An inspection contractor needs a pipeline inspection pig: a tool that travels with the flow through a buried steel pipeline and records the state of its wall. The contractor fits it out for one operator's line at a time, which may carry sweet crude oil or dry sweet gas. It has girth weld beads up to 2 mm high inside, some dents, and old hard spots.

The tool must record metal loss, bore shape and hard spots in one run, with the distance travelled. A crew winches it into the launcher by its front end. Beside the trap, with hand tools, they must be able to change the battery and the parts that wear on the wall, and read out the data without opening a sealed space. Recording must not start while the trap is open. A stuck tool must be traceable from above ground.

The maker is a pipeline-tool firm with a general machine shop, sheet work, welding, rubber pressing and electronics assembly. Its suppliers cast, forge, mould, heat treat, coat and print.

| Item | Target or limit |
|---|---|
| Tools a year | 10 |
| Pipe | 406.4 mm outside, 9.5 mm wall |
| Tightest bend | 3 D |
| Local narrowing | 340 mm bore |
| Open tee | full bore, 387 mm |
| Line pressure | 100 bar |
| Speed while recording | up to 3.5 m/s |
| Metal-loss readings | every 3 mm along, 10 mm around |
| Bore-shape readings | every 50 mm around |
| Hard-spot readings | every 15 mm around |
| Distance marks | every 15 mm |
| Recording time | 100 h on one battery |
| Winch pull at the front | 12 kN |
| Pull within the tool if its rear jams | 50 kN |
| Length | 3.8 m at most |
| Mass | 400 kg at most |

## Design

**What the line gives me**

The bore is 406.4 − 2 × 9.5 = 387.4 mm, an area of 0.118 m². Each bar of pressure across the tool therefore pushes with 11.8 kN. I estimate up to 12 kN of drag, so about 1 bar moves it. The 50 kN jam case needs 4.2 bar.

Ordinary ultrasound would measure the wall directly, but it needs liquid between probe and steel, and this line may carry gas. I choose magnetic flux leakage: saturate the wall and record the field that escapes where metal is missing.

**Getting round the bend**

A 3 D bend has a centreline radius of 1219 mm. A rigid cylinder 180 mm across jams in it at about 1.47 m long, so one body can't hold everything. I split the tool into a drive module with the battery, a magnetizer, a caliper module and a recorder module.

One joint between modules would have to turn (518 + 616) / 2 / 1219 rad = 27° at the worst place. Two joints, 150 mm apart on a tow link, need (616 / 2 + 75) / 1219 rad = 18° each on average. Where a module's wheels stand off its middle, one joint takes more, and I estimate up to 28°. I take two Hooke joints with stops at 35°, which leaves room for dents and steps.

Each joint's cross block carries four 25 mm trunnions, and two share the pull. At 50 kN the bushes see 25,000 / (25 × 12) = 83 MPa. Worse off is the mouth of the trunnion's socket, which is 15.5 mm deep and loaded 6.2 mm outside. It bears 25,000 / (25 × 15.5) × (4 + 6 × 6.2 / 15.5) = 413 MPa, where quenched and tempered 42CrMo4 yields at about 650. O-rings keep the grease in the bushes, a rubber boot keeps grit out, and a filter plug lets line pressure under it.

**Poles that follow the wall**

Fixed magnets with steel brushes would need bristles that give 24 mm on each side in the 340 mm narrowing, and the sensors between them would have no steady height. Bars hinged at the front can't lower their front shoes. I hang each bar on two equal 76 mm links, so it stays parallel as it folds.

I give the bars 47.5 mm of travel from a free radius of 200 mm, down to a 305 mm passage. The margin is for dents that push from one side. Twenty bars, each 38 mm wide on top, then lie just clear of each other. Hollow rubber barrels between their noses press them out, with an estimated 150 N a bar.

Each bar serves 62 mm of wall. Saturating it takes 62 × 9.5 mm² × 2 T = 1.2 mWb, or 0.37 T over a magnet face of 100 × 32 mm. I expect about 2 mWb, still to be measured. The bar is mild steel because it closes the circuit. The core tube is titanium and the carriers are stainless, so they don't draw the flux.

The pole shoes are 450 HB wear steel with 10° ramps for weld beads. A magnet would crack under those blows, so each sits in a stainless cover whose end walls carry the shoe. One M6 screw frees the shoe's keeper, and the shoe slides off.

**Pushing and centring**

Two moulded rubber cups stand 480 mm apart. Between their sealing lands lie about 458 mm, more than the 387 mm tee, so one always seals. The front cup is 4% over the bore, and a bleed hole in the rear one lets pressure through to it.

The caliper and recorder modules run on 24 sprung wheels in four rings of six. More cups would centre them too, but would add drag. A wheel arm's spring gives 0.61 N m a degree. Fully folded it is wound by 73.4°, of which 9.5° only take up play on its arbor. The other 63.9° give 39 N m, or about 520 N at the wheel. The wheels stop 1.4 mm outside the bore, so their preload carries the module's weight and it rides only 1.4 to 2.7 mm low. No axis has a motor.

**Reading the wall**

Each bar carries three rubber fingers with three sensors each, 180 tracks in all. The widest step between tracks is 7.9 mm. A scan of half the ring takes 180 bytes × 10 bits / 2.5 Mbaud = 0.72 ms, which is 2.5 mm at 3.5 m/s.

Thirty sprung feelers read the bore, 2π × 193.6 / 30 = 41 mm apart. Behind them, 40 fingers read the weak field left in the wall, where hard spots show. Two 100 mm odometer wheels carry 64-pole magnets, giving a pulse every 314 / 32 = 9.8 mm.

**Keeping 100 bar out**

The three vessels are titanium grade 2 tubes. The thinnest wall is round the battery, 83 mm outside radius and 75 inside. Its hoop stress is 2 × 10 × 83² / (83² − 75²) = 109 MPa, against a yield of 275. Each cap has two O-rings, and a relief valve in each vessel lets out what a leak or a failed cell would trap.

The bought lithium pack holds 28.8 V × 85 Ah = 2450 Wh, or 122 h at 20 W. Its current runs through an arming plug and a board switch that waits for 3 bar. A 22 Hz transmitter with its own cells sits in the nose.

Two 7 mm trunk cables, one from drive to caliper module and one from there to the recorder, run along the axis through the hollow crosses. They lie in a loose turn in each tow link, because the way grows as joints bend. The sensor bus winds round the second coupling and keeps its length.

**Making and servicing ten a year**

Ten tools don't pay for casting or forging dies. Metal is turned, milled, or laser cut and bent, apart from the wound springs. That asks for round bodies, open pockets and flat plates. Rubber is cut from sheet or formed in two-part moulds, with slides or cores where a piece is hollow.

The links go into their carriers on the bench, and the carriers onto the core. Bare bars are pinned on one by one before they carry magnets. Then come the potted magnets, shoes, sensor heads and nose rings. The modules are closed and leak tested separately, then bolted to the couplings, where the trunk plugs mate by themselves.

For a new battery, eight screws free the front cap with the nose still on it. Data comes out through capped ports. Changing the rear cup means taking off the front cup and its flange first, and a magnet bar comes out only in the workshop. I accept both.

**Check against the brief**

- Ten a year: met; no process needs more.
- 3 D bend: to be tested with the whole tool; I estimate up to 28° of the joints' 35°.
- 340 mm narrowing: to be tested. The bars fold to 305 mm, but how the thick cups and tail disc fold is unproven.
- Tee: met, 458 mm against 387.
- 100 bar: to be tested on each closed vessel.
- Speed and metal-loss readings: spacing met, 2.5 mm along at 3.5 m/s and 7.9 mm around. Eddy currents weaken the field at speed, so the wall's saturation at 3.5 m/s must be measured before release. The shoe keepers' endurance over weld beads is to be tested.
- Bore shape: met, 41 mm.
- Hard spots: met, 12.4 mm at the widest step.
- Distance: met, 9.8 mm.
- 100 h: met only at the planned 20 W, with 122 h. At their highest allowed currents the sensors take 23.3 W and the loggers 3.3 W, which leaves 92 h, less converter losses. The sensor boards must be held to 27 mA each instead of 39, or the pack must grow.
- Winch pull: missed by 2%. The M20 eye bolt is rated 1.2 t, or 11.8 kN. An M24 eye bolt, rated 1.8 t or 17.7 kN, must replace it before release; that costs a thicker front wall in the nose and a few centimetres of length.
- 50 kN: met by calculation in the couplings; the cups at 4.2 bar are to be tested.
- Length: met, 3.34 m with the odometers folded.
- Mass: to be weighed. I estimate 320 to 360 kg.
- Battery, wear parts and data on site: met for battery, pole shoes and data. Changing the cups, tail disc, feelers, fingers and wheels with hand tools is to be tested, and the rear cup is slow.
- No recording in an open trap: missed while a USB cable holds the armed tool on, otherwise met by the arming plug and pressure switch. Before release, both loggers must start recording only when the recorder module's pressure probe reads over 3 bar, cable or not; a trial recording in the workshop then needs pressure on the probe. The transmitter stays live and could light gas at the trap, so before release it must become a type certified for explosive gas.
- Tracing from above ground: to be tested through soil and pipe.

The weak spots are rubber wear on a long run, arm springs worked close to their limit, and the sockets' factor of 1.57 at 50 kN. An endurance run has to settle the first two before release. The model still lacks the M24 eye bolt with its thicker front wall, the loggers' pressure condition for recording, the cure for the battery's worst case and the certified transmitter.

design.py (build123d, millimetres) builds the pieces and their assembly, and ends with product, the parts list, where each made piece names the folder of its shop programs. Its other words: bodies: what moves as one, the first standing still; joins: how the copies of a body hold; joints: a tree, each at 0 in the pose drawn; stops: copies that meet at the end of a range; loops: pins that close a linkage; springs: their two ends; cables: drawn only; order: each copy with the way it comes from, and how far; show: about six seconds of the product at work; stands: false if it is held, hung or bolted down; yearly: how many are made in a year; spec: the ratings, loads, sizes and flows of such a product; drives: what moves each axis. Part 1 of 4:

FILE: design.py
"""In-line inspection pig for 16 inch pipe: drive module, magnetizer, caliper module and recorder module.

Pieces are drawn with Z along the pipe (rearward), X outward and Y round the bore.
A station is a distance behind the tips of the magnet bars' noses; angles count clockwise from the top, seen from the nose.
"""

from math import asin, atan2, cos, degrees, hypot, radians, sin, tan

from build123d import *


def sind(angle):
    return sin(radians(angle))


def cosd(angle):
    return cos(radians(angle))


def tand(angle):
    return tan(radians(angle))


def asind(ratio):
    return degrees(asin(ratio))


def spaced(count, first=0):
    return [first + 360 * k / count for k in range(count)]


def polar(radius, angle, z=0):
    return radius * cosd(angle), radius * sind(angle), z


# The pipe: a sweet oil or gas line with bends of 3 D or wider. The tool is drawn into the launcher by its eye, not pushed.
FREE_R = 200  # shoes, odometer wheels and disc out of the pipe
FINGER_R, FEELER_FREE_R = 212, 230  # the main fingers follow the wall where a bar bridges a bend or a dent; the feelers reach furthest
BORE_R = 193.6
STROKE = 47.5  # down to a passage of 305, three quarters of the pipe's diameter
EDGE = 0.5  # lead-in on turned edges

# Screws, all set with threadlocker: head diameter, key, pitch, clearance hole, counterbore
HEAD = {3: 5.5, 4: 7, 5: 8.5, 6: 10, 8: 13, 12: 18}
KEY = {3: 2.5, 4: 3, 5: 4, 6: 5, 8: 6, 12: 10}
PITCH = {3: 0.5, 4: 0.7, 5: 0.8, 6: 1, 8: 1.25, 10: 1.5, 12: 1.75, 20: 2.5}
CLEAR = {3: 3.4, 4: 4.5, 5: 5.5, 6: 6.6, 8: 9, 10: 11, 12: 13.5}
SINK = {6: 11, 8: 14, 12: 20}

# Couplings: two Hooke joints for 50 kN, each under a smooth, endless rubber boot
BEND = 35
JOINT_R = 44
JOINT_PITCH = 150
YOKE_LEN = 80  # joint centre to mounting face
FLANGE_R, FLANGE_T = 75, 14
NECK_R, NECK_LEN = 43, 12
PILOT_R, PILOT_LEN = 30, 4
BOLT_R, BOLT_ANGLES = 60, spaced(8)
BLOCK, BLOCK_LEN = 58, 48  # across the trunnions' sockets, whose depth takes their bending, and along the pipe
FORK_GAP = BLOCK + 0.4
EAR_R, FORK_FILLET = 22, 8.5
THROAT = EAR_R * cosd(BEND) + JOINT_R * sind(BEND)  # the other fork's tip stops here
DUCT_D, DUCT_MOUTH_D, BLOCK_DUCT_D = 24, 18, 10
LINK_DUCT_D, SLACK_R = 40, 16  # the trunk's slack lies in each tow link as one loose turn
SLACK = [(SLACK_R, 50, 10), (SLACK_R, 100, 21), (12.5, 145, 40), (4.5, 170, 53), (0.5, 220, 64)]  # half that turn: radius, angle and distance from the link's middle
TRUNNION_D, TRUNNION_LEN, TRUNNION_SEAT, TRUNNION_GRIP = 25, 27.5, 13.5, 17
BUSH_D, BUSH_LEN = 29, 12
BUSH_AT = FORK_GAP / 2 - TRUNNION_SEAT  # from the trunnion's foot
SMALL_CORD, SMALL_GROOVE_W, SMALL_GROOVE_DEPTH = 1.5, 2, 1.15  # the O-rings of trunnions and trunk sockets, squeezed by 22%
TRUNNION_SEAL_D, TRUNNION_SEAL_AT = 22, (BUSH_AT + 2, TRUNNION_LEN - 2.2)  # two of them shut the grease into each bush
BOOT_WALL, BOOT_GRIP, BOOT_CUFF, BOOT_BEAD, BOOT_END, BAND_AT = 3, 0.4, 11.7, 2, 60, 51  # 50 Shore A: it stretches by 14% in a 3 D bend, by 26% at the stop
BOOT_PARK = YOKE_LEN - FLANGE_T + BUSH_D / 2  # pushed so far along the link, it bares the trunnions
BAND_CLOCK = 180 / len(BOLT_ANGLES)  # the clamps' worms lie between two bolts
BREATHER = (10, 8)  # a filter plug in each link lets the line's pressure under the boots, but no grit
NECK_AT = FLANGE_T + NECK_LEN / 2 - YOKE_LEN
NECK_BAND_W = 9
NECK_BAND_AT = NECK_AT + (NECK_LEN - NECK_BAND_W) / 2 - 0.1  # between the cuff's bead and the boot's cone
TRUNK_PLUG_R, TRUNK_PLUG_LEN = DUCT_D / 2 - 0.1, 37  # it stays in the yoke, and mates as the flange is bolted on
TRUNK_GLAND, TRUNK_PIN, TRUNK_SEAL_D, TRUNK_SEAL_AT = (7, 18), (4, 30), 11, (11.5, 15)  # radius and end of the socket's sealed gland and of its contact pin
PILOT_RECESS = PILOT_LEN + 0.5
PLUG_SHOULDER = TRUNK_PLUG_LEN - PILOT_RECESS - YOKE_LEN  # the yoke's bolts hold the plug home through this shoulder
PLUG_GROOVE_R, PLUG_GROOVE_W = TRUNK_PLUG_R - 1.5, 7  # the set screw stands in this groove, and draws the plug off
GUIDE_PIN, GUIDE_PIN_HOLE, GUIDE_PIN_R, GUIDE_PIN_ANGLES = (6, 24), 15, 47, (-67.5, 67.5)  # two pins enter the cap before the plug does
COUPLING_LEN = 2 * YOKE_LEN + JOINT_PITCH

# Pressure vessels inside
VESSEL_R, WAIST_R, VESSEL_BORE_R, TUBE_BORE_R = 90, 83, 74, 70  # bored out from end to end
SEAT_R, SEAT_LEN = 75, 25  # 150 H8/f7
CAP_T, SPIGOT_LEN, CAP_FLOOR, CAP_RECESS_R = 18, 22, 26, 48
CAP_SCREW_R, CAP_SCREW_ANGLES, CAP_THREAD = 82.5, spaced(8, 22.5), 24  # the screws still hold by 9 when the seals leave the seat
CAP_SEAL_D, CORD, GROOVE_W, GROOVE_R, GROOVE_AT = 144, 3.5, 4.7, 72.25, (22, 31)
PORT_PITCH, PORT_FACE_D, PORT_FACE_R, STUB_LEN, PLUG_LEN = 1.5, 22, 89, 14, 24  # flat-faced ports ISO 9974-1, M12x1.5
PORT_SEAL, PORT_GLAND, STUB_RELIEF = (9.8, 14.4, 1.5), (7.4, 1.2), 2  # profile ring DIN 3869, and radius and depth of its groove under each hexagon
BRANCH_Y = 4.5  # a Y plug is moulded onto each of its two cables, so far from its axis
DIMPLE_D, DIMPLE_R, DIMPLE_ANGLES = 10.2, 87, spaced(3)
RING_BORE_R = 90.05
MOUNT_Y, MOUNT_LEN, GUIDE_SCREW_Y = 35, 20, 22
CHASSIS_T, CHASSIS_LEN, CHASSIS_W, CHASSIS_DROP, CHASSIS_RISE = 2, 144, 90, 30, 20
CHASSIS_AT = CAP_FLOOR + MOUNT_LEN
GUIDE_R, GUIDE_T, GUIDE_BORE, GUIDE_COLLAR = 73.7, 10, 20, 4
GUIDE_HUB_R, GUIDE_LOBE, GUIDE_LOBE_ANGLES = 58, 24, spaced(3, 60)  # the leads lie between the lobes as the chassis slides in
STANDOFF_LEN, STANDOFF_D = 8, 4.2
BOARD_T, SOCKET_TOP = 1.6, 8.6
MAIN_BOARD, MAIN_HOLES = (116, 80, BOARD_T), (106, 70)
SOCKETS = [(x, y) for x in (-44, 44) for y in (-20, 0, 20)]  # J1 to J6 of the power and logger boards

# Drive module
DRIVE_LEN = 608
CUP_AT = (-796, -316)  # front faces, 1.24 bores apart so that one cup seals while the other crosses a tee
CUP_R, CUP_LEN, CUP_CONE, CUP_FACE_R, CUP_KNEE_R, CUP_T, CUP_LIP = 196, 145, 70, 146, 181, 18, 15
FRONT_CUP_R = 201  # the cup that pulls is 4% over the bore
CUP_SHOULDER_R, CUP_SQUEEZE = 106.5, 2  # the ring squeezes the cup until it meets the flange's shoulder
CUP_BORE_R, CUP_BOLT_R, CUP_BOLT_ANGLES = 102.5, 117.5, spaced(12, 15)  # ring and cup pass over the circlip
BLEED_D, BLEED_AT = 9, 39
CUP_RING_R, CUP_RING_T, CUP_RING_BLEND = 146, 26, 6
CUP_FLANGE_R, CUP_FLANGE_T, CUP_HUB_LEN, CUP_SET_AT = 130, 16, 42, -4  # the cup's wall folds over it in the smallest passage
PARK_R, PARK_ANGLE = 115, 90  # a dummy socket keeps whichever is off the arming socket, its plug or its sealing cap
CIRCLIP_R, CIRCLIP_OUTSIDE_R, CIRCLIP_T, CIRCLIP_GROOVE = 87.5, 101.7, 4, 4.15  # DIN 471, 180 x 4: it takes the cup's thrust
CIRCLIP_AT = [at + CUP_T - CUP_HUB_LEN for at in CUP_AT]
SWITCH_AT = -266
PAD_R, PAD_T, PAD_SQUEEZE, PACK_R, PACK_LEN, PACK_STOP_T = 74.7, 8, 0.8, 66, 315, 6
PAD_BORE_R, PAD_GAP, RIB_LEN = 46, 8, 10  # the pack's lead runs forward beside it, through a gap in stop, pads and rings
PACK_HANDLE, PACK_HANDLE_X, PACK_SOCKET_AT = (10, 70, 20), -22, (-6, 0, -10)  # both on the face that the open vessel shows
PACK_AT = SPIGOT_LEN + PAD_T - PAD_SQUEEZE  # from the vessel's front end
PACK_BAY = PACK_AT + PACK_LEN + PAD_T - PAD_SQUEEZE + PACK_STOP_T
NOSE_LEN, NOSE_ROOT_R, NOSE_TIP_R, NOSE_WALL = 160, 48, 34, 32
SENDER_D, SENDER_LEN, SENDER_SET_AT = 50, 120, 90

# Magnetizer core behind its flange
BARS, BAR_CLOCK = 20, -4.5
CORE_FRONT, CORE_REAR = 98, 456
CORE_R, CORE_SEAT_R, CORE_BORE_R = 55, 50, 35
HUB_R, HUB_T, HUB_SCREW_R, HUB_SCREW_ANGLES = 70, 24, 42.5, spaced(8, 22.5)
CARRIER_R, CARRIER_T, CARRIER_SLOT_R, PIN_KEEPER_T = 80, 17, 55.5, 10
HUB_PIN_R, HUB_PIN_IN, LINK_PIN_D = 68, 12, 10  # the pins lie end to end
HUB_PIN_AT = (134, 390)
LINK_LEN, LINK_R, LINK_T, LINK_SLOT, LINK_BUSH_D = 76, 9, 8, 8.3, 12
CORE_GAP = 0.4  # the hubs clamp the carriers, and stay clear of the tube's ends
CORE_AT = CORE_FRONT + HUB_T + CORE_GAP
CORE_LEN = CORE_REAR - HUB_T - CORE_GAP - CORE_AT
KEEPER_RING_AT = (HUB_PIN_AT[0] + LINK_PIN_D / 2, HUB_PIN_AT[1] - LINK_PIN_D / 2 - PIN_KEEPER_T)
REAR_CARRIER_AT = KEEPER_RING_AT[1] + PIN_KEEPER_T
KEY_PIN, KEY_PIN_HOLE, KEY_PIN_TOP, KEY_ANGLE = (4, 12), 14, CORE_SEAT_R + 2.5, 180 / BARS  # a pin under each carrier lines up their slots
KEYWAY_W, KEYWAY_R = KEY_PIN[0] + 0.1, KEY_PIN_TOP + 0.3
KEY_PIN_AT = [at + CARRIER_T / 2 for at in (CORE_FRONT + HUB_T, REAR_CARRIER_AT)]
PIN_GRIP = 0.03  # a pressed pin's seat is reamed so much under its size
JUNCTION_R, JUNCTION_LEN, JUNCTION_SKIRT, JUNCTION_FLOOR, TROUGH = 78, 34.6, 10, 28, (54, 76)
LID_T, LID_HOLE = 2, 3.5  # rubber sheet, bonded over the potting
BUS_D, RELIEF_D, RELIEF_LEN = 6, 10, 20  # a sleeve, anchored in the potting, grips the bus where it leaves
LEAD_PLUG_D, LEAD_PLUG_LEN = 8, 27  # one for each head and rear finger; it is soldered to its board on the bench, and the lid passes over it

# Magnet bars: heights count from the bar's top, lengths from its front end
BAR_TOP_R, BAR_LEN, BAR_NOSE_LEN = 170, 400, 71
BAR_DEPTH = BAR_TOP_R - CARRIER_R - STROKE  # its underside stops on the carriers
BELLY, BELLY_FROM, BELLY_TO, BELLY_RAMP = 58, 115, 264, 22
BAR_PIN_R, BAR_PIN_SEAT, BAR_SLOT_AHEAD, BAR_SLOT_BEHIND, BAR_GAP = 136, LINK_PIN_D - PIN_GRIP, 84, 13, 0.4
LINK_ANGLE = asind((BAR_PIN_R - HUB_PIN_R) / LINK_LEN)
LINK_SWING = LINK_ANGLE - asind((BAR_PIN_R - STROKE - HUB_PIN_R) / LINK_LEN)
BAR_PIN_AT = [at + LINK_LEN * cosd(LINK_ANGLE) - BAR_NOSE_LEN for at in HUB_PIN_AT]
POLE_LEN, WELL = 118, 10
MAGNET = (18, 32, 100)  # north outward in the front row, south outward in the rear; it gives 2 mWb a bar, and 1.2 saturates a 9.5 wall
BOND, COVER_GAP = 0.1, 0.2  # epoxy on the bar, and round the magnet in its cover
COVER_W, COVER_SKIRT, COVER_ROOF, COVER_SEAT, COVER_RELIEF = 37.3, 2, 1.2, 5.5, 0.3  # the cover fits over a land on the bar, and its end walls carry the shoe
COVER_POCKET = (MAGNET[1] + 2 * COVER_GAP, 106.5, 4.2)  # width, length, corner
COVER_INSIDE = BOND + MAGNET[0] + COVER_GAP
SHOE_SEAT, SHOE_PLAY = COVER_INSIDE + COVER_ROOF + COVER_RELIEF, 0.1
SHOE_W, SHOE_BASE, TONGUE_LEN, TONGUE_TOP, LIP_TOP = 42, 17, 4, 23.5, 27
SHOE_RAMP, KEEPER_RAMP, KEEPER_RAMP_LEN = 10, 30, 4.5  # lead-ins for girth welds; the shoe's begin below the lips
BAR_NOSE_W, BAR_NOSE_NECK, BAR_NOSE_DEPTH, BAR_NOSE_KNEE, BAR_NOSE_SHELF, BAR_NOSE_FLARE = 40, 26.4, 27, 15, 6, 30
NOSE_SCREW_X, NOSE_SCREW_SINK, NOSE_MOUTH, BAR_NOSE_ROUND = -13, 9, 2.5, 6
BAR_SPRING_X, BAR_SPRING_Z, BAR_SPRING_R, SPRING_BULGE = -6, -38, 17, 4
SPRING_WALL, SPRING_HOLLOW, SPRING_SKIRT, SPRING_PRELOAD = 2.5, 20, 4, 0.5  # about 250 N a barrel in the bore, which is 150 N a bar
SPRING_SEAT_D, SPRING_EYE_D, SPRING_EYE_END = 20, 8.4, 11  # the nose screw passes through the eyes of two barrels
KEEPER_LEN, KEEPER_W, KEEPER_SCREW_AT, KEEPER_SCREW_X, HEAD_TONGUE = 18, 33, 7.5, 17, 5
HEAD_TONGUE_W, HEAD_TONGUE_CORNER, HEAD_PLAY = 18, 3.2, 0.2  # the keeper stands on a heel at each side of the head's tongue
WIRE_GROOVE, WIRE_GROOVE_X, WIRE_GROOVE_FROM, WIRE_BEND = 4.5, -16, 246, 9

# Sensor heads and fingers
HEAD_FROM = POLE_LEN + KEEPER_LEN + HEAD_PLAY
HEAD_BASE, HEAD_KNEE, HEAD_END, HEAD_SHOULDER, HEAD_WAIST = -2, 215, 258, 32, 40
HEAD_WEB_AT, HEAD_WEB, HEAD_FOLD, HEAD_ELBOW = 238, 4, 14, 15  # the folded web under the pads, 1 N/mm a finger
FINGER_FAN, SLIT, FINGER_FLEX = 360 / BARS / 3, 2, 16
PAD_W, PAD_PITCH = 15.6, round(BORE_R * sind(FINGER_FAN), 1)  # the slits between the pads close when all bars fold
HEAD_W = 2 * PAD_PITCH + PAD_W
STUD_D, STUD_LEN, STUD_AT = 8, 4, (150, 250)
PLATE_T, PLATE_LEN, PLATE_SKIRT, PLATE_PLAY = 1, 38, 2, 0.15
PLATE_LEG, PLATE_BARB, PLATE_BARB_LEN = 6, 8.6, 3  # a barbed leg at each end passes through the pad
PAD_TOP = FINGER_R - BAR_TOP_R - PLATE_T  # the wear plates lie flush behind a lip
SENSOR_LEN, SENSOR_T, SENSOR_PLAY, SENSOR_POCKET, SENSOR_AT = 32, 0.8, 0.1, 3, (HEAD_KNEE + HEAD_END) / 2
SENSOR_W, REAR_SENSOR_W = (13.8, 13.8), (19.6, 17.4)  # front and rear width: each board fills its pad
SENSOR_TRACKS, REAR_TRACKS = (3, 6.2), (4, 6)  # count and pitch of the three-axis Hall sensors across a finger; 7.9 and 12.4 to the next finger's
HEAD_WIDEST = PAD_TOP - SENSOR_POCKET - 2  # below this the head narrows, to clear its neighbours in the smallest passage
CARD, CARD_POCKET, CARD_AT = (56, 20, 1), 4.5, 208
CARD_WIRES, CARD_BUS = [(14 * (k - 1.5), -5) for k in range(4)], [(-23, 4), (23, 4)]  # up to four fingers, and the bus in and out
POCKET_PLAY, LEDGE, SOLDER_ROOM = 0.4, 2, 2.5  # boards in metal pockets lie on a ledge, their solder joints clear of the floor
LEAD_HOLE, LEAD_AT = 2.5, -11  # the lead leaves a sensor board so far from its middle
FINGERS, FINGER_FOOT_R, FINGER_HOOK_R, FINGER_FOOT, FINGER_HOOK = 40, 114, 126, 14, 4
FINGER_ROOT_R, FINGER_HEEL, FINGER_KNEE, FINGER_PAD, FINGER_T, FINGER_TILT = 146, 21, 84, 44, 11, 8  # the wall presses the pad flat, with 6 N
FINGER_W = (17.2, 22.4, 19.4)  # at foot, knee and tail: the fingers just clear each other when all are folded
FINGER_SQUEEZE, FINGER_STUD, FINGER_STUD_R = 1.5, (5, 4), 133  # the clamp squeezes each foot, and a stud keeps its place in the ring
FINGER_ANGLES = spaced(FINGERS, -1.5 * 360 / FINGERS)
WEAR_PLATE = (PAD_W - 0.4, PAD_W - 0.4, PAD_TOP - HEAD_SHOULDER)  # front and rear width, and the pad that the legs grip
REAR_WEAR_PLATE = (FINGER_W[1] - 0.4, FINGER_W[2], FINGER_T - PLATE_T)

# Wheel arms: heights and lengths count from the pivot
ARMS_IN_RING, CALIPER_CLOCK, RECORDER_CLOCK = 6, 7.5, 30
PIVOT_R, PIVOT_D, WHEEL_R, WHEEL_W, AXLE_D, AXLE_SEAT = 115, 16, 28, 20, 10, 14
# The arms stop just outside the bore, so their preload centres a module: a ring's lower wheels bear 500 N before they give,
# and its 230 to 350 N of weight leave it 1.4 to 2.7 low. They fold 2.5 further than the smallest passage asks.
WHEEL_FREE_R, WHEEL_STROKE = 195, 45
ARM_LEN, ARM_R, ARM_W, ARM_GAP, ARM_TIP_W, ARM_TIP_GAP = 76, 12.5, 52, 44, 34, 22.2
ARM_WEB_AT, ARM_WEB_X, ARM_TAPER, ARM_HEEL = 31, 6, (37, 49), 6.5
ARM_ANGLE = asind((WHEEL_FREE_R - WHEEL_R - PIVOT_R) / ARM_LEN)
ARM_FOLDED = asind((WHEEL_FREE_R - WHEEL_STROKE - WHEEL_R - PIVOT_R) / ARM_LEN)
BRACKET_W, BRACKET_GAP, BRACKET_BOTTOM, BRACKET_FLOOR, BRACKET_TOP = 64, 53, -23, -10, 13
BASE_T, BASE_W, BASE_TOP, BASE_SCREW = 10, 100, -3, (-15, 43)
BRACKET_NOSE, BRACKET_TAIL, BRACKET_REACH = 30, 36, 128
SHORT_REACH = BRACKET_NOSE + BASE_T
STOP_OUT = (ARM_R / cosd(ARM_HEEL) + BRACKET_FLOOR) / tand(ARM_HEEL)  # floor edge that the heel meets
STOP_IN = (ARM_R / cosd(ARM_FOLDED) + BRACKET_FLOOR) / tand(ARM_FOLDED)  # floor edge that the folded arm meets
CLIP_D, CLIP_T = 12, 1.3
PIVOT_HEAD_R, PIVOT_HEAD_T, PIVOT_TAIL = 11, 2.5, 4
PIVOT_CENTRE, AXLE_CENTRE = (8, 3), (5, 3)  # diameter and depth of the holes in the pins' ends
BEARING_D, BEARING_W, BEARING_SEAT = 26, 12, 25.985  # bearing 3000 with C3 play in 26 N6, tight under a load that turns round the outer ring
BEARING_CLIP, BEARING_GROOVE_W = (21.6, 27.2, 1.2), 1.3  # circlip DIN 472, 26 x 1.2: it holds the bearing against the wheel's shoulder
AXLE_SHANK_D, AXLE_HEAD_D = AXLE_D + 0.004, AXLE_SEAT + 0.03  # 10 k5, 14 s6
AXLE_HEAD = (ARM_TIP_W - BEARING_W) / 2  # the axle's head and a sleeve, each pressed into a cheek, hold the bearing between them
COIL_WIRE, COIL_DEPTH, COIL_R, COIL_LEG, COIL_TURNS = 5, 7, 20, 24, 6.5  # flat chrome-silicon wire of 1700 MPa, on edge: 0.61 N m a degree
COIL_PITCH = 5.6  # the wire's inner edge swells to 5.44 in winding; wound up, the coil is 42.9 long
COIL_PRELOAD = 35.5
ARBOR = (PIVOT_D + 0.1, 2 * COIL_R - COIL_DEPTH - 3, ARM_GAP - 0.5)  # a sleeve on the pin guides the coil, and leaves its bore room to close as it winds up
COIL_BEARS_AT = ARM_WEB_AT - 1.4  # in the web's rounded corner
COIL_ARM_LEG = ARM_ANGLE - asind((COIL_R + COIL_DEPTH / 2) / hypot(COIL_BEARS_AT, ARM_WEB_X)) + degrees(atan2(ARM_WEB_X, COIL_BEARS_AT))
COIL_FIXED_LEG = asind((COIL_R + COIL_DEPTH / 2) / hypot(STOP_IN, BRACKET_FLOOR)) + degrees(atan2(BRACKET_FLOOR, STOP_IN))
COIL_TURN = 360 * COIL_TURNS + COIL_FIXED_LEG - COIL_ARM_LEG
ODO_LEN, ODO_R, ODO_MAGNET_R, ODO_ANGLES, SWITCH_LEN = 100, 50, 24, (90, 270), 22
ODO_MAGNET = (43, 53, 3)  # 64 poles: a pulse every 10 mm
ODO_PIVOT_R = FREE_R - ODO_R - ODO_LEN * sind(ARM_ANGLE)

# Caliper module
CALIPER_LEN = 420
CALIPER_RING_AT, CALIPER_RING_R, CALIPER_RING_T, CALIPER_RIM, CALIPER_RIM_R, CALIPER_SET_AT = 890, 135, 42, 8, 127, 22
FEELER_BOARD_R, FEELER_BOARD_POCKET, FEELER_WIRE, CABLE_SEAL_D = (92, 113.5), 4, (100, 210), 10
FEELERS, FEELER_R, FEELER_LEN, FEELER_T, FEELER_TIP, FEELER_PIN_D, FEELER_PIN_SEAT = 30, 117, 125, 3, 3, 4, 3.98
FEELER_ANGLES = spaced(FEELERS, 180 / FEELERS)
FEELER_ANGLE = asind((FEELER_FREE_R - FEELER_TIP - FEELER_R) / FEELER_LEN)
FEELER_SWING = FEELER_ANGLE - asind((FREE_R - STROKE - FEELER_TIP - FEELER_R) / FEELER_LEN)
CRANK_LEN, CRANK_R, CRANK_MAGNET, CRANK_NOTCH = 13.5, 3.5, 8, 1
FEELER_MAGNET = (2, 3, 5)  # its pole faces the Hall sensor: 5 mT free, 16 in the bore, 42 folded
FEELER_FLOOR = CRANK_LEN * sind(FEELER_SWING / 2) + CRANK_R  # the crank stops here when folded, the heel when free
FEELER_RING_R, FEELER_RING_T, FEELER_SLOT, FEELER_SLOT_R, FEELER_KEEPER_T, HOOK_ROOM = 130, 13, 3.3, 94, 3, 11
FEELER_SCREW_R, FEELER_SCREW_ANGLES = 124, spaced(10)
FEELER_RING_AT = CALIPER_RING_AT + CALIPER_RING_T
FEELER_AT = FEELER_RING_AT + FEELER_RING_T - FEELER_PIN_D / 2
PULL_R, PULL_D, PULL_WIRE = FEELER_R - CRANK_LEN * cosd(FEELER_SWING / 2), 10, 1.5
ANCHOR_AT, ANCHOR_LEN, ANCHOR_R, ANCHOR_LIP, ANCHOR_SEAT, ANCHOR_SET_AT, ANCHOR_LINES = 1080, 94, 116, 10, 55, 68, (42, 62)
PULL_LEN = ANCHOR_AT - FEELER_AT - FEELER_FLOOR
GUARD_R, GUARD_WALL, GUARD_T, GUARD_LEN, GUARD_NOTCH, GUARD_NOTCH_AT = 128, 4, 8, 66, 74, 20
GUARD_HOLE_D, GUARD_HOLE_AT = 9, 20  # grit drains through these
CALIPER_PORT_AT = 835

# Recorder module
RECORDER_LEN = 485
FINGER_RING_AT, FINGER_RING_R, ARM_RING_T = 1668, 142, 16
FINGER_AT = FINGER_RING_AT + ARM_RING_T
FINGER_RING_LEN = ARM_RING_T + FINGER_FOOT + FINGER_HOOK - FINGER_SQUEEZE
INDEX_T, INDEX_SCREW_R, INDEX_SCREW_ANGLES = 5, 123, spaced(12, 15)
CLAMP_R, CLAMP_T, CLAMP_SCREW_R, CLAMP_SCREW_ANGLES, CLAMP_CARD_R, CLAMP_POCKET = 134, 12, 100, spaced(10, 18), 116, 6
CLAMP_CARD_ANGLES = spaced(10)
FINGER_SET_AT = ARM_RING_T + 9
RECORDER_PORT_AT, SERVICE_PORT_AT = 1750, 1588
TAIL_R, TAIL_PLATE_T, TAIL_BLEND = 114, 12, 6  # the disc folds back over the plate's rounded edge, with a gap of 38.5 in the smallest passage
TAIL_RING_R, TAIL_BOLT_R, TAIL_BOLT_ANGLES = 120, 103, spaced(12, 15)
DISC_BORE_R, DISC_T = 95, 20
DISC_SQUEEZE = 2  # the bolts squeeze the disc until the tail plate meets the ring's hub
BYPASS_D, BYPASS_R, BYPASS_ANGLES = 24, 132, spaced(6, RECORDER_CLOCK)

# Mounting faces of the modules, and the first joint of each coupling
DRIVE_REAR = CORE_FRONT - COUPLING_LEN
DRIVE_FRONT = DRIVE_REAR - DRIVE_LEN - 2 * CAP_T
CALIPER_FRONT = CORE_REAR + COUPLING_LEN
CALIPER_REAR = CALIPER_FRONT + CALIPER_LEN + 2 * CAP_T
RECORDER_FRONT = CALIPER_REAR + COUPLING_LEN
RECORDER_REAR = RECORDER_FRONT + RECORDER_LEN + 2 * CAP_T
TAIL_RING_AT = RECORDER_REAR - DISC_T + DISC_SQUEEZE - ARM_RING_T
JOINT_AT = [face + YOKE_LEN for face in (DRIVE_REAR, CORE_REAR, CALIPER_REAR)]
CALIPER_SET_CLOCK = CALIPER_CLOCK + 180 / ARMS_IN_RING

SIDE, PLAN, HALF = Plane.ZX, Plane.YZ, Plane.XZ  # sketches in (z, x), (y, z) and (radius, z)
FLIP = Rot(180, 0, 0)  # end for end
OUTWARD = Rot(0, 90, 0)  # a part's own axis along X
ACROSS = Rot(-90, 0, 0)  # a part's own axis along Y


def outline(points, plane=Plane.XY, edge=0):
    """A face through the points. A third number rounds that corner; edge breaks the square outside corners."""
    ring = [Vector(*p[:2]) for p in points]
    way = sum(a.cross(b).Z for a, b in zip(ring, ring[1:] + ring[:1]))
    corners = []
    for k, here in enumerate(ring):
        back, ahead = (ring[k - 1] - here).normalized(), (ring[(k + 1) % len(ring)] - here).normalized()
        half = back.get_angle(ahead) / 2
        if len(points[k]) > 2:
            radius = points[k][2]
            middle = here + (back + ahead).normalized() * (radius / sind(half) - radius)
            corners.append([here + back * (radius / tand(half)), middle, here + ahead * (radius / tand(half))])
        elif edge and abs(half - 45) < 1e-6 and ahead.cross(back).Z * way > 0 and here.X > 0:
            corners.append([here + back * edge, here + ahead * edge])
        else:
            corners.append([here])
    edges = []
    for corner, following in zip(corners, corners[1:] + corners[:1]):
        if len(corner) > 1:
            edges.append(Edge.make_three_point_arc(*corner) if len(corner) == 3 else Edge.make_line(*corner))
        if (following[0] - corner[-1]).length > 1e-6:
            edges.append(Edge.make_line(corner[-1], following[0]))
    face = Face(Wire(edges))
    return plane * (face if face.normal_at().Z > 0 else -face)


def mirrored(half):
    """A plan outline from its half at +y."""
    return half + [(-p[0], *p[1:]) for p in reversed(half)]


def facing(places, way):
    """Planes for holes that open toward way."""
    return [Plane(place, z_dir=way) for place in places]


def on_circle(radius, angles, z, way=1):
    return facing([polar(radius, a, z) for a in angles], (0, 0, way))


def on_rim(radius, angles, z):
    return [Plane(polar(radius, a, z), z_dir=polar(1, a)) for a in angles]


def bore(planes, d, depth):
    """Flat-bottomed holes in the part that is being built."""
    with Locations(*planes):
        Cylinder(d / 2, depth, align=(Align.CENTER, Align.CENTER, Align.MAX), mode=Mode.SUBTRACT)


def tap_drill(size, pitch=None):
    return round(size - (pitch or PITCH[size]) + 0.01, 1)


def tapped(planes, size, depth):
    """Blind tapped holes, with the core hole two pitches deeper."""
    bore(planes, size, depth)
    bore(planes, tap_drill(size), depth + 2 * PITCH[size])


def base_screws(pivot_r, angles):
    """Where the screws of a ring of brackets lie."""
    x, y = pivot_r + BASE_SCREW[0], BASE_SCREW[1]
    return hypot(x, y), [a + side * degrees(atan2(y, x)) for a in angles for side in (-1, 1)]


def set_screw_holes(radius, z, angles):
    """Three M10 set screws hold a ring in the dimples of its vessel."""
    bore(on_rim(radius, angles, z), 10, radius - DIMPLE_R)
    if radius > FINGER_FOOT_R:
        bore(on_rim(radius, angles, z), CLEAR[10], radius - PIVOT_R)


def pin_groove(radius, pin_d, angles, z):
    """The many-sided groove in which a ring of pivot pins lies."""
    count, half = len(angles), pin_d / 2 + 0.025
    corner = lambda r, a: polar(r / cosd(180 / count), a + 180 / count)[:2]
    outer = outline([(*corner(radius + half, a), pin_d / 2) for a in angles], Plane.XY.offset(z))
    return outer - outline([corner(radius - half, a) for a in angles], Plane.XY.offset(z))


def radial_slots(inner, outer, width, angles, z):
    slot = outline([(inner, -width / 2, width / 2), (outer + width, -width / 2), (outer + width, width / 2), (inner, width / 2, width / 2)], Plane.XY.offset(z))
    return [Rot(0, 0, a) * slot for a in angles]


def rounded(length, width, radius, plane=Plane.XY):
    return outline([(sx * length / 2, sy * width / 2, radius) for sx, sy in ((-1, -1), (1, -1), (1, 1), (-1, 1))], plane)


def seal_grooves(radius, floor, places):
    """The corners of the grooves for small O-rings in a shaft's outline."""
    half = SMALL_GROOVE_W / 2
    return [p for z in places for p in ((radius, z - half), (floor, z - half), (floor, z + half), (radius, z + half))]


def flat_ring(inner, outer, length, edge=0):
    return outline([(inner, 0), (outer, 0), (outer, length), (inner, length)], HALF, edge)


# ---------------------------------------------------------------- couplings


def cut_fork(plane):
    """Cuts a fork whose pins lie along the plane's X and whose tips point along its Z."""
    wide, far = 2 * JOINT_R, EAR_R + 5
    gap = [(-FORK_GAP / 2, far), (-FORK_GAP / 2, -THROAT, FORK_FILLET), (FORK_GAP / 2, -THROAT, FORK_FILLET), (FORK_GAP / 2, far)]
    extrude(plane * outline(gap, HALF), wide, both=True, mode=Mode.SUBTRACT)
    ear = [(wide, far), (wide, -THROAT), (EAR_R, -THROAT, FORK_FILLET), (EAR_R, EAR_R, EAR_R)]
    extrude(plane * outline(mirrored(ear), PLAN), wide, both=True, mode=Mode.SUBTRACT)
    bore([Plane(plane.origin + plane.x_dir * JOINT_R, z_dir=plane.x_dir)], BUSH_D, wide)


def yoke_profile():
    face, neck = FLANGE_T - YOKE_LEN, FLANGE_T + NECK_LEN - YOKE_LEN
    pilot = [(DUCT_D / 2, -YOKE_LEN - PILOT_LEN), (PILOT_R - 0.05, -YOKE_LEN - PILOT_LEN), (PILOT_R - 0.05, -YOKE_LEN)]
    body = [(NECK_R, face), (NECK_R, neck), (JOINT_R, neck + JOINT_R - NECK_R), (JOINT_R, EAR_R + 1)]
    duct = [(DUCT_MOUTH_D / 2, EAR_R + 1), (DUCT_MOUTH_D / 2, PLUG_SHOULDER), (DUCT_D / 2, PLUG_SHOULDER)]
    return outline([*pilot, (FLANGE_R, -YOKE_LEN), (FLANGE_R, face), *body, *duct], HALF, EDGE)


def make_yoke():
    with BuildPart() as yoke:
        revolve(yoke_profile())
        cut_fork(Plane.XY)
        bore(on_circle(BOLT_R, BOLT_ANGLES, FLANGE_T - YOKE_LEN), CLEAR[12], FLANGE_T)
        bore(on_circle(GUIDE_PIN_R, GUIDE_PIN_ANGLES, -YOKE_LEN, -1), GUIDE_PIN[0] - PIN_GRIP, FLANGE_T)
        bore(on_rim(NECK_R, [180], NECK_AT), 6, NECK_R)  # a set screw holds the trunk's plug in the duct
        bore(on_rim(NECK_R, [180], NECK_AT), CLEAR[6], NECK_R - DUCT_D)
    return yoke.part


def tow_link_profile():
    first, last = -EAR_R - 1, JOINT_PITCH + EAR_R + 1
    return outline([(LINK_DUCT_D / 2, first), (JOINT_R, first), (JOINT_R, last), (LINK_DUCT_D / 2, last)], HALF)


def breather_seat():
    return on_rim(JOINT_R, [180], JOINT_PITCH / 2)


def make_tow_link():
    with BuildPart() as link:
        revolve(tow_link_profile())
        cut_fork(Plane((0, 0, 0), x_dir=(0, 1, 0), z_dir=(0, 0, -1)))
        cut_fork(Plane((0, 0, JOINT_PITCH), x_dir=(0, 1, 0), z_dir=(0, 0, 1)))
        bore(breather_seat(), BREATHER[0], BREATHER[1] + 3)
        bore(breather_seat(), tap_drill(BREATHER[0], 1), JOINT_R)
    return link.part


def make_cross_block():
    with BuildPart() as block:
        Box(BLOCK, BLOCK, BLOCK_LEN)
        chamfer(block.edges().filter_by(Axis.Z), 3)
        bore(on_rim(BLOCK / 2, spaced(4), 0), TRUNNION_D, BLOCK / 2 - TRUNNION_SEAT)
        bore(on_rim(BLOCK / 2, spaced(4), 0), 8, BLOCK / 2)
        bore(facing([(0, 0, BLOCK_LEN / 2)], (0, 0, 1)), BLOCK_DUCT_D, BLOCK_LEN)
        for way in (1, -1):  # room for the trunk cable to bend
            bore(facing([(0, 0, way * BLOCK_LEN / 2)], (0, 0, way)), 20, 9)
    return block.part


def make_trunnion(stock=0):
    radius, edge = TRUNNION_D / 2 - 0.015 + stock, EDGE + stock  # 25 f7
    grooves = seal_grooves(radius, TRUNNION_D / 2 - SMALL_GROOVE_DEPTH, TRUNNION_SEAL_AT)
    with BuildPart() as pin:
        revolve(outline([(0, 0), (radius - edge, 0), (radius, edge), *grooves, (radius, TRUNNION_LEN - edge), (radius - edge, TRUNNION_LEN), (0, TRUNNION_LEN)], HALF))
        top = facing([(0, 0, TRUNNION_LEN)], (0, 0, 1))
        bore(top, CLEAR[8], TRUNNION_LEN)
        bore(top, SINK[8], TRUNNION_LEN - TRUNNION_GRIP)
    return pin.part


def make_trunnion_bush():
    with BuildPart() as bush:
        revolve(flat_ring(TRUNNION_D / 2 + 0.035, BUSH_D / 2 + 0.035, BUSH_LEN, 0.4))  # the bore closes by 0.06 when pressed in
    return bush.part


def boot_profile():
    """Outer and inner line of the boot, from its cuff on the yoke's neck to its end on the link."""
    neck = NECK_AT + NECK_LEN / 2
    seat = [(NECK_R, neck - BOOT_CUFF), (NECK_R, neck), (JOINT_R, neck + JOINT_R - NECK_R), (JOINT_R, BOOT_END)]
    ((cuff, edge), *outer), inner = ([(r + off, z) for r, z in seat] for off in (BOOT_WALL, -BOOT_GRIP))  # stretched by 1%
    return [(cuff + BOOT_BEAD, edge), (cuff + BOOT_BEAD, edge + BOOT_BEAD), (cuff, edge + BOOT_BEAD), *outer], inner


def make_boot():
    outer, inner = boot_profile()
    with BuildPart() as boot:
        revolve(outline(outer + inner[::-1], HALF))
    return boot.part


# ---------------------------------------------------------------- vessels and what they hold


def make_end_cap():
    spigot, end = SEAT_R - 0.03, CAP_T + SPIGOT_LEN  # 150 f7
    grooves = [p for z in GROOVE_AT for p in ((spigot, z), (GROOVE_R, z), (GROOVE_R, z + GROOVE_W), (spigot, z + GROOVE_W))]
    with BuildPart() as cap:
        revolve(outline([(0, PILOT_RECESS), (PILOT_R, PILOT_RECESS), (PILOT_R, 0), (VESSEL_R, 0), (VESSEL_R, CAP_T), (spigot, CAP_T), *grooves,
                         (spigot, end), (CAP_RECESS_R, end), (CAP_RECESS_R, CAP_FLOOR), (0, CAP_FLOOR)], HALF, 0.3))
        bore(facing([(0, 0, 0)], (0, 0, -1)), 12, CAP_FLOOR)  # port; its fitting seals on the floor of the recess
        tapped(on_circle(BOLT_R, BOLT_ANGLES, 0, -1), 12, 19)
        bore(on_circle(CAP_SCREW_R, CAP_SCREW_ANGLES, 0, -1), CLEAR[8], CAP_T)
        tapped(on_circle(MOUNT_Y, (90, 270), CAP_FLOOR), 5, 10)
        bore(on_circle(GUIDE_PIN_R, GUIDE_PIN_ANGLES, 0, -1), GUIDE_PIN[0] + 0.2, GUIDE_PIN_HOLE)
    return cap.part


def vessel(front, length, waists, dimples, ports, clock=0, grooves=(), bay=0):
    """A tube with a seat for a cap in each end. Waists, dimples, ports and grooves are given by their stations; a bay ends at a rib."""
    z = lambda station: station - front - CAP_T
    ramp = VESSEL_R - WAIST_R
    skin = [p for a, b in waists for p in ((VESSEL_R, z(a)), (WAIST_R, z(a) + 2 * ramp), (WAIST_R, z(b) - 2 * ramp), (VESSEL_R, z(b)))]
    skin += [(r, z(at) - ahead) for at in grooves for r, ahead in ((VESSEL_R, CIRCLIP_GROOVE), (CIRCLIP_R, CIRCLIP_GROOVE), (CIRCLIP_R, 0), (VESSEL_R, 0))]
    skin.sort(key=lambda point: point[1])
    seat = [(SEAT_R + 0.8, 0), (SEAT_R, 2.5), (SEAT_R, SEAT_LEN), (VESSEL_BORE_R, SEAT_LEN + 1)]  # the O-rings' lead-in first
    first = [*seat[:2], (SEAT_R, bay), (TUBE_BORE_R, bay), (TUBE_BORE_R, bay + RIB_LEN), (VESSEL_BORE_R, bay + RIB_LEN)] if bay else seat
    with BuildPart() as tube:
        revolve(outline([(VESSEL_R - EDGE, 0), (VESSEL_R, EDGE), *skin, (VESSEL_R, length - EDGE), (VESSEL_R - EDGE, length),
                         *((r, length - at) for r, at in seat), *first[::-1]], HALF))
        for end, way in ((0, -1), (length, 1)):
            tapped(on_circle(CAP_SCREW_R, [a - clock for a in CAP_SCREW_ANGLES], end, way), 8, CAP_THREAD)
        for station in dimples:
            bore(on_rim(VESSEL_R, DIMPLE_ANGLES, z(station)), DIMPLE_D, VESSEL_R - DIMPLE_R)
        for station, angle in ports:
            bore(on_rim(VESSEL_R, [angle], z(station)), PORT_FACE_D, VESSEL_R - PORT_FACE_R)
            bore(on_rim(VESSEL_R, [angle], z(station)), 12, 2 * (VESSEL_R - VESSEL_BORE_R))
    return tube.part


DRIVE_PORTS = [(SWITCH_AT, 120), (SWITCH_AT, 240)]  # arming plug or service cable, pressure switch
CALIPER_PORTS = [(CALIPER_PORT_AT, 120), (CALIPER_PORT_AT, 180), (CALIPER_PORT_AT, 240)]  # magnetizer bus, feeler board, download
RECORDER_PORTS = [(RECORDER_PORT_AT, 120), (RECORDER_PORT_AT, 240), (SERVICE_PORT_AT, 240)]  # rear finger bus, pressure probe, download
VENT_PORTS = [(SWITCH_AT, 180), (CALIPER_PORT_AT, 60), (SERVICE_PORT_AT, 120)]  # a valve in each vessel lets out what a leak or a failed cell would trap


def make_battery_vessel():
    return vessel(DRIVE_FRONT, DRIVE_LEN, [(CUP_AT[0] + 40, CUP_AT[1] - 40)], [at + CUP_SET_AT for at in CUP_AT], [*DRIVE_PORTS, VENT_PORTS[0]],
                  grooves=CIRCLIP_AT, bay=PACK_BAY)

def make_caliper_vessel():
    dimples = [CALIPER_RING_AT + CALIPER_SET_AT, ANCHOR_AT + ANCHOR_SET_AT]
    return vessel(CALIPER_FRONT, CALIPER_LEN, [(FEELER_AT + 8, ANCHOR_AT + ANCHOR_SEAT)], dimples, [*CALIPER_PORTS, VENT_PORTS[1]], CALIPER_SET_CLOCK)


def make_recorder_vessel():
    waists = [(SERVICE_PORT_AT + 16, FINGER_RING_AT - 4), (RECORDER_PORT_AT + 16, TAIL_RING_AT - 13)]
    return vessel(RECORDER_FRONT, RECORDER_LEN, waists, [FINGER_RING_AT + FINGER_SET_AT], [*RECORDER_PORTS, VENT_PORTS[2]])


def board_holes():
    return [(sx * MAIN_HOLES[0] / 2, sy * MAIN_HOLES[1] / 2) for sx in (-1, 1) for sy in (-1, 1)]


def make_chassis():
    t, low = CHASSIS_T, -CHASSIS_DROP
    with BuildPart() as chassis:
        extrude(outline([(0, CHASSIS_RISE), (0, low, 2 * t), (CHASSIS_LEN, low, 2 * t), (CHASSIS_LEN, CHASSIS_RISE), (CHASSIS_LEN - t, CHASSIS_RISE),
                         (CHASSIS_LEN - t, low + t, t), (t, low + t, t), (t, CHASSIS_RISE)], SIDE), CHASSIS_W / 2, both=True)
        for y in (MOUNT_Y, GUIDE_SCREW_Y):
            bore(on_circle(y, (90, 270), CHASSIS_LEN), CLEAR[5], CHASSIS_LEN)
        bore(facing([(0, 0, CHASSIS_LEN)], (0, 0, 1)), DUCT_D, CHASSIS_LEN)
        bore(facing([(low + t, y, CHASSIS_LEN / 2 + z) for z, y in board_holes()], (1, 0, 0)), STANDOFF_D, t)
    return chassis.part


def make_guide_disc():
    inside, collar = GUIDE_BORE / 2, DUCT_D / 2 - 0.2  # the collar lines the chassis' cable hole
    with BuildPart() as disc:
        revolve(outline([(inside, -GUIDE_COLLAR), (collar, -GUIDE_COLLAR), (collar, 0), (GUIDE_R, 0), (GUIDE_R, GUIDE_T), (inside, GUIDE_T)], HALF, EDGE))
        with BuildSketch() as spider:
            Circle(GUIDE_HUB_R)
            with PolarLocations(GUIDE_HUB_R, len(GUIDE_LOBE_ANGLES), GUIDE_LOBE_ANGLES[0]):
                Rectangle(GUIDE_HUB_R, GUIDE_LOBE)
            fillet(spider.vertices().filter_by(lambda corner: hypot(corner.X, corner.Y) < GUIDE_R), 8.5)
        extrude(amount=GUIDE_T, both=True, mode=Mode.INTERSECT)
        bore(on_circle(GUIDE_SCREW_Y, (90, 270), GUIDE_T), 5, GUIDE_T)
        bore(on_circle(MOUNT_Y, (90, 270), GUIDE_T), CLEAR[8], GUIDE_T)  # for the key of the mount screws
    return disc.part


def gapped_ring(inner, outer, length, gap_from=0):
    with BuildPart() as ring:
        revolve(flat_ring(inner, outer, length))
        extrude(radial_slots(gap_from, outer, PAD_GAP, [0], 0), length, mode=Mode.SUBTRACT)
    return ring.part


def make_battery_pad():
    return gapped_ring(PAD_BORE_R, PAD_R, PAD_T)


def make_battery_stop():
    return gapped_ring(DUCT_D, SEAT_R - 0.2, PACK_STOP_T, GUIDE_HUB_R)


def make_battery_ring():
    return gapped_ring(PACK_R + 0.2, PAD_R, PAD_T)


# ---------------------------------------------------------------- drive module


def cup_profile(lip):
    inside = CUP_SHOULDER_R + 0.5
    outer = [(inside, 0), (CUP_FACE_R, 0, 6), (CUP_KNEE_R, CUP_CONE, 40), (lip, CUP_LEN - 12), (lip - 2, CUP_LEN, 2)]
    inner = [(lip - CUP_LIP, CUP_LEN, 2), (CUP_KNEE_R - CUP_T, CUP_CONE + 6, 22), (CUP_FACE_R - 9, CUP_T, 2), (inside, CUP_T)]
    return outer, inner


def plain_cup(lip):
    with BuildPart() as cup:
        revolve(outline(sum(cup_profile(lip), []), HALF))
        bore(on_circle(CUP_BOLT_R, CUP_BOLT_ANGLES, CUP_T), CLEAR[12], CUP_T)
    return cup.part


def make_front_cup():
    return plain_cup(FRONT_CUP_R)


def bleed_hole():
    """The hole that lets the pressure through to the leading cup, square to the cone."""
    slope = (CUP_KNEE_R - CUP_FACE_R) / CUP_CONE
    return Plane((CUP_FACE_R + slope * BLEED_AT, 0, BLEED_AT), z_dir=(1, 0, -slope))


def make_rear_cup():
    with BuildPart() as cup:
        add(plain_cup(CUP_R))
        bore([bleed_hole()], BLEED_D, CUP_T + 4)
    return cup.part


def make_cup_ring():
    inside = CUP_BORE_R + 0.05
    with BuildPart() as ring:
        revolve(outline([(inside, 0), (CUP_RING_R, 0, CUP_RING_BLEND), (CUP_RING_R, CUP_RING_T), (inside, CUP_RING_T)], HALF, 1))
        bore(on_circle(CUP_BOLT_R, CUP_BOLT_ANGLES, 0, -1), CLEAR[12], CUP_RING_T)
        bore(on_circle(CUP_BOLT_R, CUP_BOLT_ANGLES, 0, -1), SINK[12], CUP_RING_T / 2)
    return ring.part


def make_cup_flange():
    front, back = CUP_T - CUP_HUB_LEN, CUP_T + CUP_FLANGE_T
    with BuildPart() as flange:
        revolve(outline([(RING_BORE_R, front), (CUP_BORE_R, front), (CUP_BORE_R, CUP_SQUEEZE), (CUP_SHOULDER_R, CUP_SQUEEZE), (CUP_SHOULDER_R, CUP_T),
                         (CUP_FLANGE_R, CUP_T), (CUP_FLANGE_R, back), (RING_BORE_R, back)], HALF, EDGE))
        bore(on_circle(CUP_BOLT_R, CUP_BOLT_ANGLES, back), 12, CUP_FLANGE_T)
        bore(on_circle(PARK_R, [PARK_ANGLE], back), 12, CUP_FLANGE_T)
        set_screw_holes(CUP_BORE_R, CUP_SET_AT, DIMPLE_ANGLES)
    return flange.part


def make_nose():
    inside, floor = SENDER_D / 2 + 0.2, NOSE_LEN - NOSE_WALL
    with BuildPart() as nose:
        revolve(outline([(inside, -PILOT_LEN), (PILOT_R - 0.05, -PILOT_LEN), (PILOT_R - 0.05, 0), (FLANGE_R, 0), (FLANGE_R, FLANGE_T), (NOSE_ROOT_R, FLANGE_T),
                         (NOSE_TIP_R, NOSE_LEN - 8), (NOSE_TIP_R - 8, NOSE_LEN), (0, NOSE_LEN), (0, floor), (inside, floor)], HALF, EDGE))
        bore(facing([(0, 0, NOSE_LEN)], (0, 0, 1)), 20, NOSE_WALL)
        bore(on_circle(BOLT_R, BOLT_ANGLES, FLANGE_T), CLEAR[12], FLANGE_T)
        bore(on_rim(NOSE_ROOT_R, (90, 270), SENDER_SET_AT), 8, NOSE_ROOT_R)
    return nose.part


# ---------------------------------------------------------------- magnetizer core


def make_core_tube():
    front, rear = KEEPER_RING_AT[0] + PIN_KEEPER_T - CORE_AT, KEEPER_RING_AT[1] - CORE_AT
    seat = CORE_SEAT_R - 0.03
    with BuildPart() as tube:
        revolve(outline([(CORE_BORE_R, 0), (seat, 0), (seat, front), (CORE_R, front), (CORE_R, rear), (seat, rear), (seat, CORE_LEN), (CORE_BORE_R, CORE_LEN)], HALF, EDGE))
        for end, way in ((0, -1), (CORE_LEN, 1)):
            tapped(on_circle(HUB_SCREW_R, HUB_SCREW_ANGLES, end, way), 8, 17)
        bore(key_pin_seats(), KEY_PIN[0] - PIN_GRIP, KEY_PIN_HOLE)
    return tube.part


def key_pin_seats():
    return [seat for at in KEY_PIN_AT for seat in on_rim(KEY_PIN_TOP, [BAR_CLOCK + KEY_ANGLE], at - CORE_AT)]


def keyway():
    return Rot(0, 0, KEY_ANGLE - 90) * outline(mirrored([(KEYWAY_W / 2, 0), (KEYWAY_W / 2, KEYWAY_R)]))


def make_core_hub():
    pilot = CORE_BORE_R - 0.3
    with BuildPart() as hub:
        revolve(outline([(PILOT_R, 0), (HUB_R, 0), (HUB_R, HUB_T), (pilot, HUB_T), (pilot, HUB_T + PILOT_LEN), (PILOT_R, HUB_T + PILOT_LEN)], HALF, EDGE))
        bore(on_circle(BOLT_R, BOLT_ANGLES, 0, -1), 12, HUB_T)
        bore(on_circle(HUB_SCREW_R, HUB_SCREW_ANGLES, 0, -1), CLEAR[8], HUB_T)
        bore(on_circle(HUB_SCREW_R, HUB_SCREW_ANGLES, 0, -1), SINK[8], 9)
    return hub.part


def make_front_carrier():
    with BuildPart() as carrier:
        revolve(flat_ring(CORE_SEAT_R, CARRIER_R, CARRIER_T, EDGE))
        extrude(pin_groove(HUB_PIN_R, LINK_PIN_D, spaced(BARS), CARRIER_T), -LINK_PIN_D - 0.05, mode=Mode.SUBTRACT)
        extrude(radial_slots(CARRIER_SLOT_R, CARRIER_R, LINK_SLOT, spaced(BARS), HUB_PIN_IN - LINK_R - 0.05), CARRIER_T, mode=Mode.SUBTRACT)
        extrude(keyway(), CARRIER_T, mode=Mode.SUBTRACT)
    return carrier.part


def make_pin_keeper():
    with BuildPart() as keeper:
        revolve(flat_ring(CORE_SEAT_R + 0.15, CARRIER_R - 1, PIN_KEEPER_T))
        extrude(radial_slots(CARRIER_SLOT_R, CARRIER_R, LINK_SLOT + 0.7, spaced(BARS), 0), PIN_KEEPER_T, mode=Mode.SUBTRACT)
        bore(on_circle(CORE_SEAT_R, [KEY_ANGLE], PIN_KEEPER_T), 2 * KEY_PIN[0], PIN_KEEPER_T)  # it passes over the key pin
    return keeper.part


def make_rear_carrier():
    length = CORE_REAR - HUB_T - REAR_CARRIER_AT
    with BuildPart() as carrier:
        revolve(outline([(CORE_SEAT_R, 0), (CARRIER_R, 0), (CARRIER_R, CARRIER_T), (CORE_R, CARRIER_T), (CORE_R, length), (CORE_SEAT_R, length)], HALF, EDGE))
        extrude(pin_groove(HUB_PIN_R, LINK_PIN_D, spaced(BARS), 0), LINK_PIN_D + 0.05, mode=Mode.SUBTRACT)
        extrude(radial_slots(CARRIER_SLOT_R, CARRIER_R, LINK_SLOT, spaced(BARS), 0), CARRIER_T, mode=Mode.SUBTRACT)
        extrude(keyway(), length, mode=Mode.SUBTRACT)
    return carrier.part


def make_link():
    """The heel beside the inner eye lies flat on the carrier's slot when the bar is fully out."""
    heel_foot = Vector(-LINK_R, -LINK_R).rotate(Axis.Z, -LINK_ANGLE)
    heel_top = Vector(-LINK_R, CARRIER_R - HUB_PIN_R).rotate(Axis.Z, -LINK_ANGLE)
    foot = heel_foot + (heel_top - heel_foot) * ((-LINK_R - heel_foot.Y) / (heel_top.Y - heel_foot.Y))
    end = LINK_LEN + LINK_R
    with BuildPart() as link:
        extrude(outline([(foot.X, foot.Y, LINK_R), (end, -LINK_R, LINK_R), (end, LINK_R, LINK_R), (2 * LINK_R, LINK_R, 20), (heel_top.X, heel_top.Y, 1.5)], SIDE),
                LINK_T / 2, both=True)
        bore(facing([(0, LINK_T / 2, z) for z in (0, LINK_LEN)], (0, 1, 0)), LINK_BUSH_D, LINK_T)
    return link.part


def make_junction_ring():
    inner, skirt = TROUGH[0] - 3, FLANGE_R + 0.05
    with BuildPart() as ring:
        revolve(outline([(skirt, 0), (JUNCTION_R, 0), (JUNCTION_R, JUNCTION_LEN), (inner, JUNCTION_LEN), (inner, JUNCTION_FLOOR - 5),
                         (FLANGE_R - 4, JUNCTION_FLOOR - 5), (FLANGE_R - 4, JUNCTION_SKIRT), (skirt, JUNCTION_SKIRT)], HALF, 0.3))
        revolve(Pos(0, 0, JUNCTION_FLOOR) * flat_ring(*TROUGH, JUNCTION_LEN), mode=Mode.SUBTRACT)
        revolve(Pos(0, 0, JUNCTION_FLOOR - SOLDER_ROOM) * flat_ring(TROUGH[0] + LEDGE, TROUGH[1] - LEDGE, SOLDER_ROOM), mode=Mode.SUBTRACT)
        bore(on_rim(JUNCTION_R, JUNCTION_SET_ANGLES, JUNCTION_SKIRT / 2), 3, JUNCTION_SKIRT / 2)
    return ring.part


JUNCTION_WIRE_R = sum(TROUGH) / 2
JUNCTION_SET_ANGLES = spaced(4, 180 / BARS)  # between the links
JUNCTION_OUT = 180 + 180 / BARS  # where the bus leaves
JUNCTION_PLUG_ANGLES = sorted(a % 360 for a in spaced(BARS + 1, JUNCTION_OUT)[1:])  # the bus and the heads' connectors share the circle evenly


def make_junction_lid():
    with BuildPart() as lid:
        revolve(flat_ring(TROUGH[0] - 3, JUNCTION_R, LID_T))
        bore(on_circle(JUNCTION_WIRE_R, JUNCTION_PLUG_ANGLES, LID_T), LEAD_PLUG_D + 0.3, LID_T)
        bore(on_circle(JUNCTION_WIRE_R, [JUNCTION_OUT], LID_T), RELIEF_D + 0.3, LID_T)
    return lid.part


# ---------------------------------------------------------------- magnet bars


def flank(x):
    """Half the bar's width at a height: folded bars just clear each other."""
    return (BAR_TOP_R + x - STROKE) * tand(180 / BARS) - BAR_GAP


def flank_plane():
    return Plane((0, flank(0), 0), x_dir=(0, 0, 1), z_dir=(-sind(180 / BARS), cosd(180 / BARS), 0))


def make_magnet_bar():
    belly = [(BELLY_TO, -BAR_DEPTH, 12), (BELLY_TO - BELLY_RAMP, -BELLY, 12), (BELLY_FROM + BELLY_RAMP, -BELLY, 12), (BELLY_FROM, -BAR_DEPTH, 12)]
    ledge, (width, length, corner) = -COVER_SKIRT, COVER_POCKET
    well = [(POLE_LEN, ledge), (POLE_LEN, -WELL), (BAR_LEN - POLE_LEN, -WELL), (BAR_LEN - POLE_LEN, ledge)]
    half, start, low = WIRE_GROOVE / 2, WIRE_GROOVE_FROM, WIRE_GROOVE_X
    with BuildPart() as bar:
        extrude(outline([(0, -BAR_DEPTH), (0, ledge), *well, (BAR_LEN, ledge), (BAR_LEN, -BAR_DEPTH), *belly], SIDE), flank(0), both=True)
        extrude(outline([(0, flank(0)), (-BELLY, flank(-BELLY)), (-BELLY, -flank(-BELLY)), (0, -flank(0))]), BAR_LEN, mode=Mode.INTERSECT)
        for pole in (POLE_LEN / 2, BAR_LEN - POLE_LEN / 2):  # the lands that place the magnets' covers
            extrude(Pos(0, 0, pole) * rounded(width - 2 * BOND, length - 2 * BOND, corner - BOND, PLAN), ledge)
        for pin in BAR_PIN_AT:
            slot = Plane((BAR_PIN_R + LINK_R + 0.5 - BAR_TOP_R, 0, pin + (BAR_SLOT_BEHIND - BAR_SLOT_AHEAD) / 2), x_dir=(0, 0, 1), z_dir=(-1, 0, 0))
            extrude(rounded(BAR_SLOT_AHEAD + BAR_SLOT_BEHIND, LINK_SLOT, LINK_SLOT / 2, slot), BELLY, mode=Mode.SUBTRACT)
            bore(facing([(BAR_PIN_R - BAR_TOP_R, flank(0), pin)], (0, 1, 0)), BAR_PIN_SEAT, 2 * flank(0))
        # the head's cable lies in a groove along the flank
        extrude(outline([(start - half, 0), (start - half, low - half, WIRE_BEND + half), (BAR_LEN + 1, low - half), (BAR_LEN + 1, low + half),
                         (start + half, low + half, WIRE_BEND - half), (start + half, 0)], flank_plane()), -WIRE_GROOVE, mode=Mode.SUBTRACT)
        screw = POLE_LEN + KEEPER_SCREW_AT
        tapped(facing([(-WELL, 0, screw), (-WELL, 0, BAR_LEN - screw)], (1, 0, 0)), 6, 10)
        bore(facing([(-WELL, 0, z) for z in STUD_AT], (1, 0, 0)), STUD_D + 0.2, STUD_LEN + 1)
        tapped([Plane((NOSE_SCREW_X, 0, 0), z_dir=(0, 0, -1)), Plane((NOSE_SCREW_X, 0, BAR_LEN))], 8, 20)
    return bar.part


def channel(half, top, low, t):
    """The section of a sheet with both edges bent down, from its outside sizes."""
    return [(-half, low), (-half, top, 2 * t), (half, top, 2 * t), (half, low), (half - t, low), (half - t, top - t, t), (t - half, top - t, t), (t - half, low)]
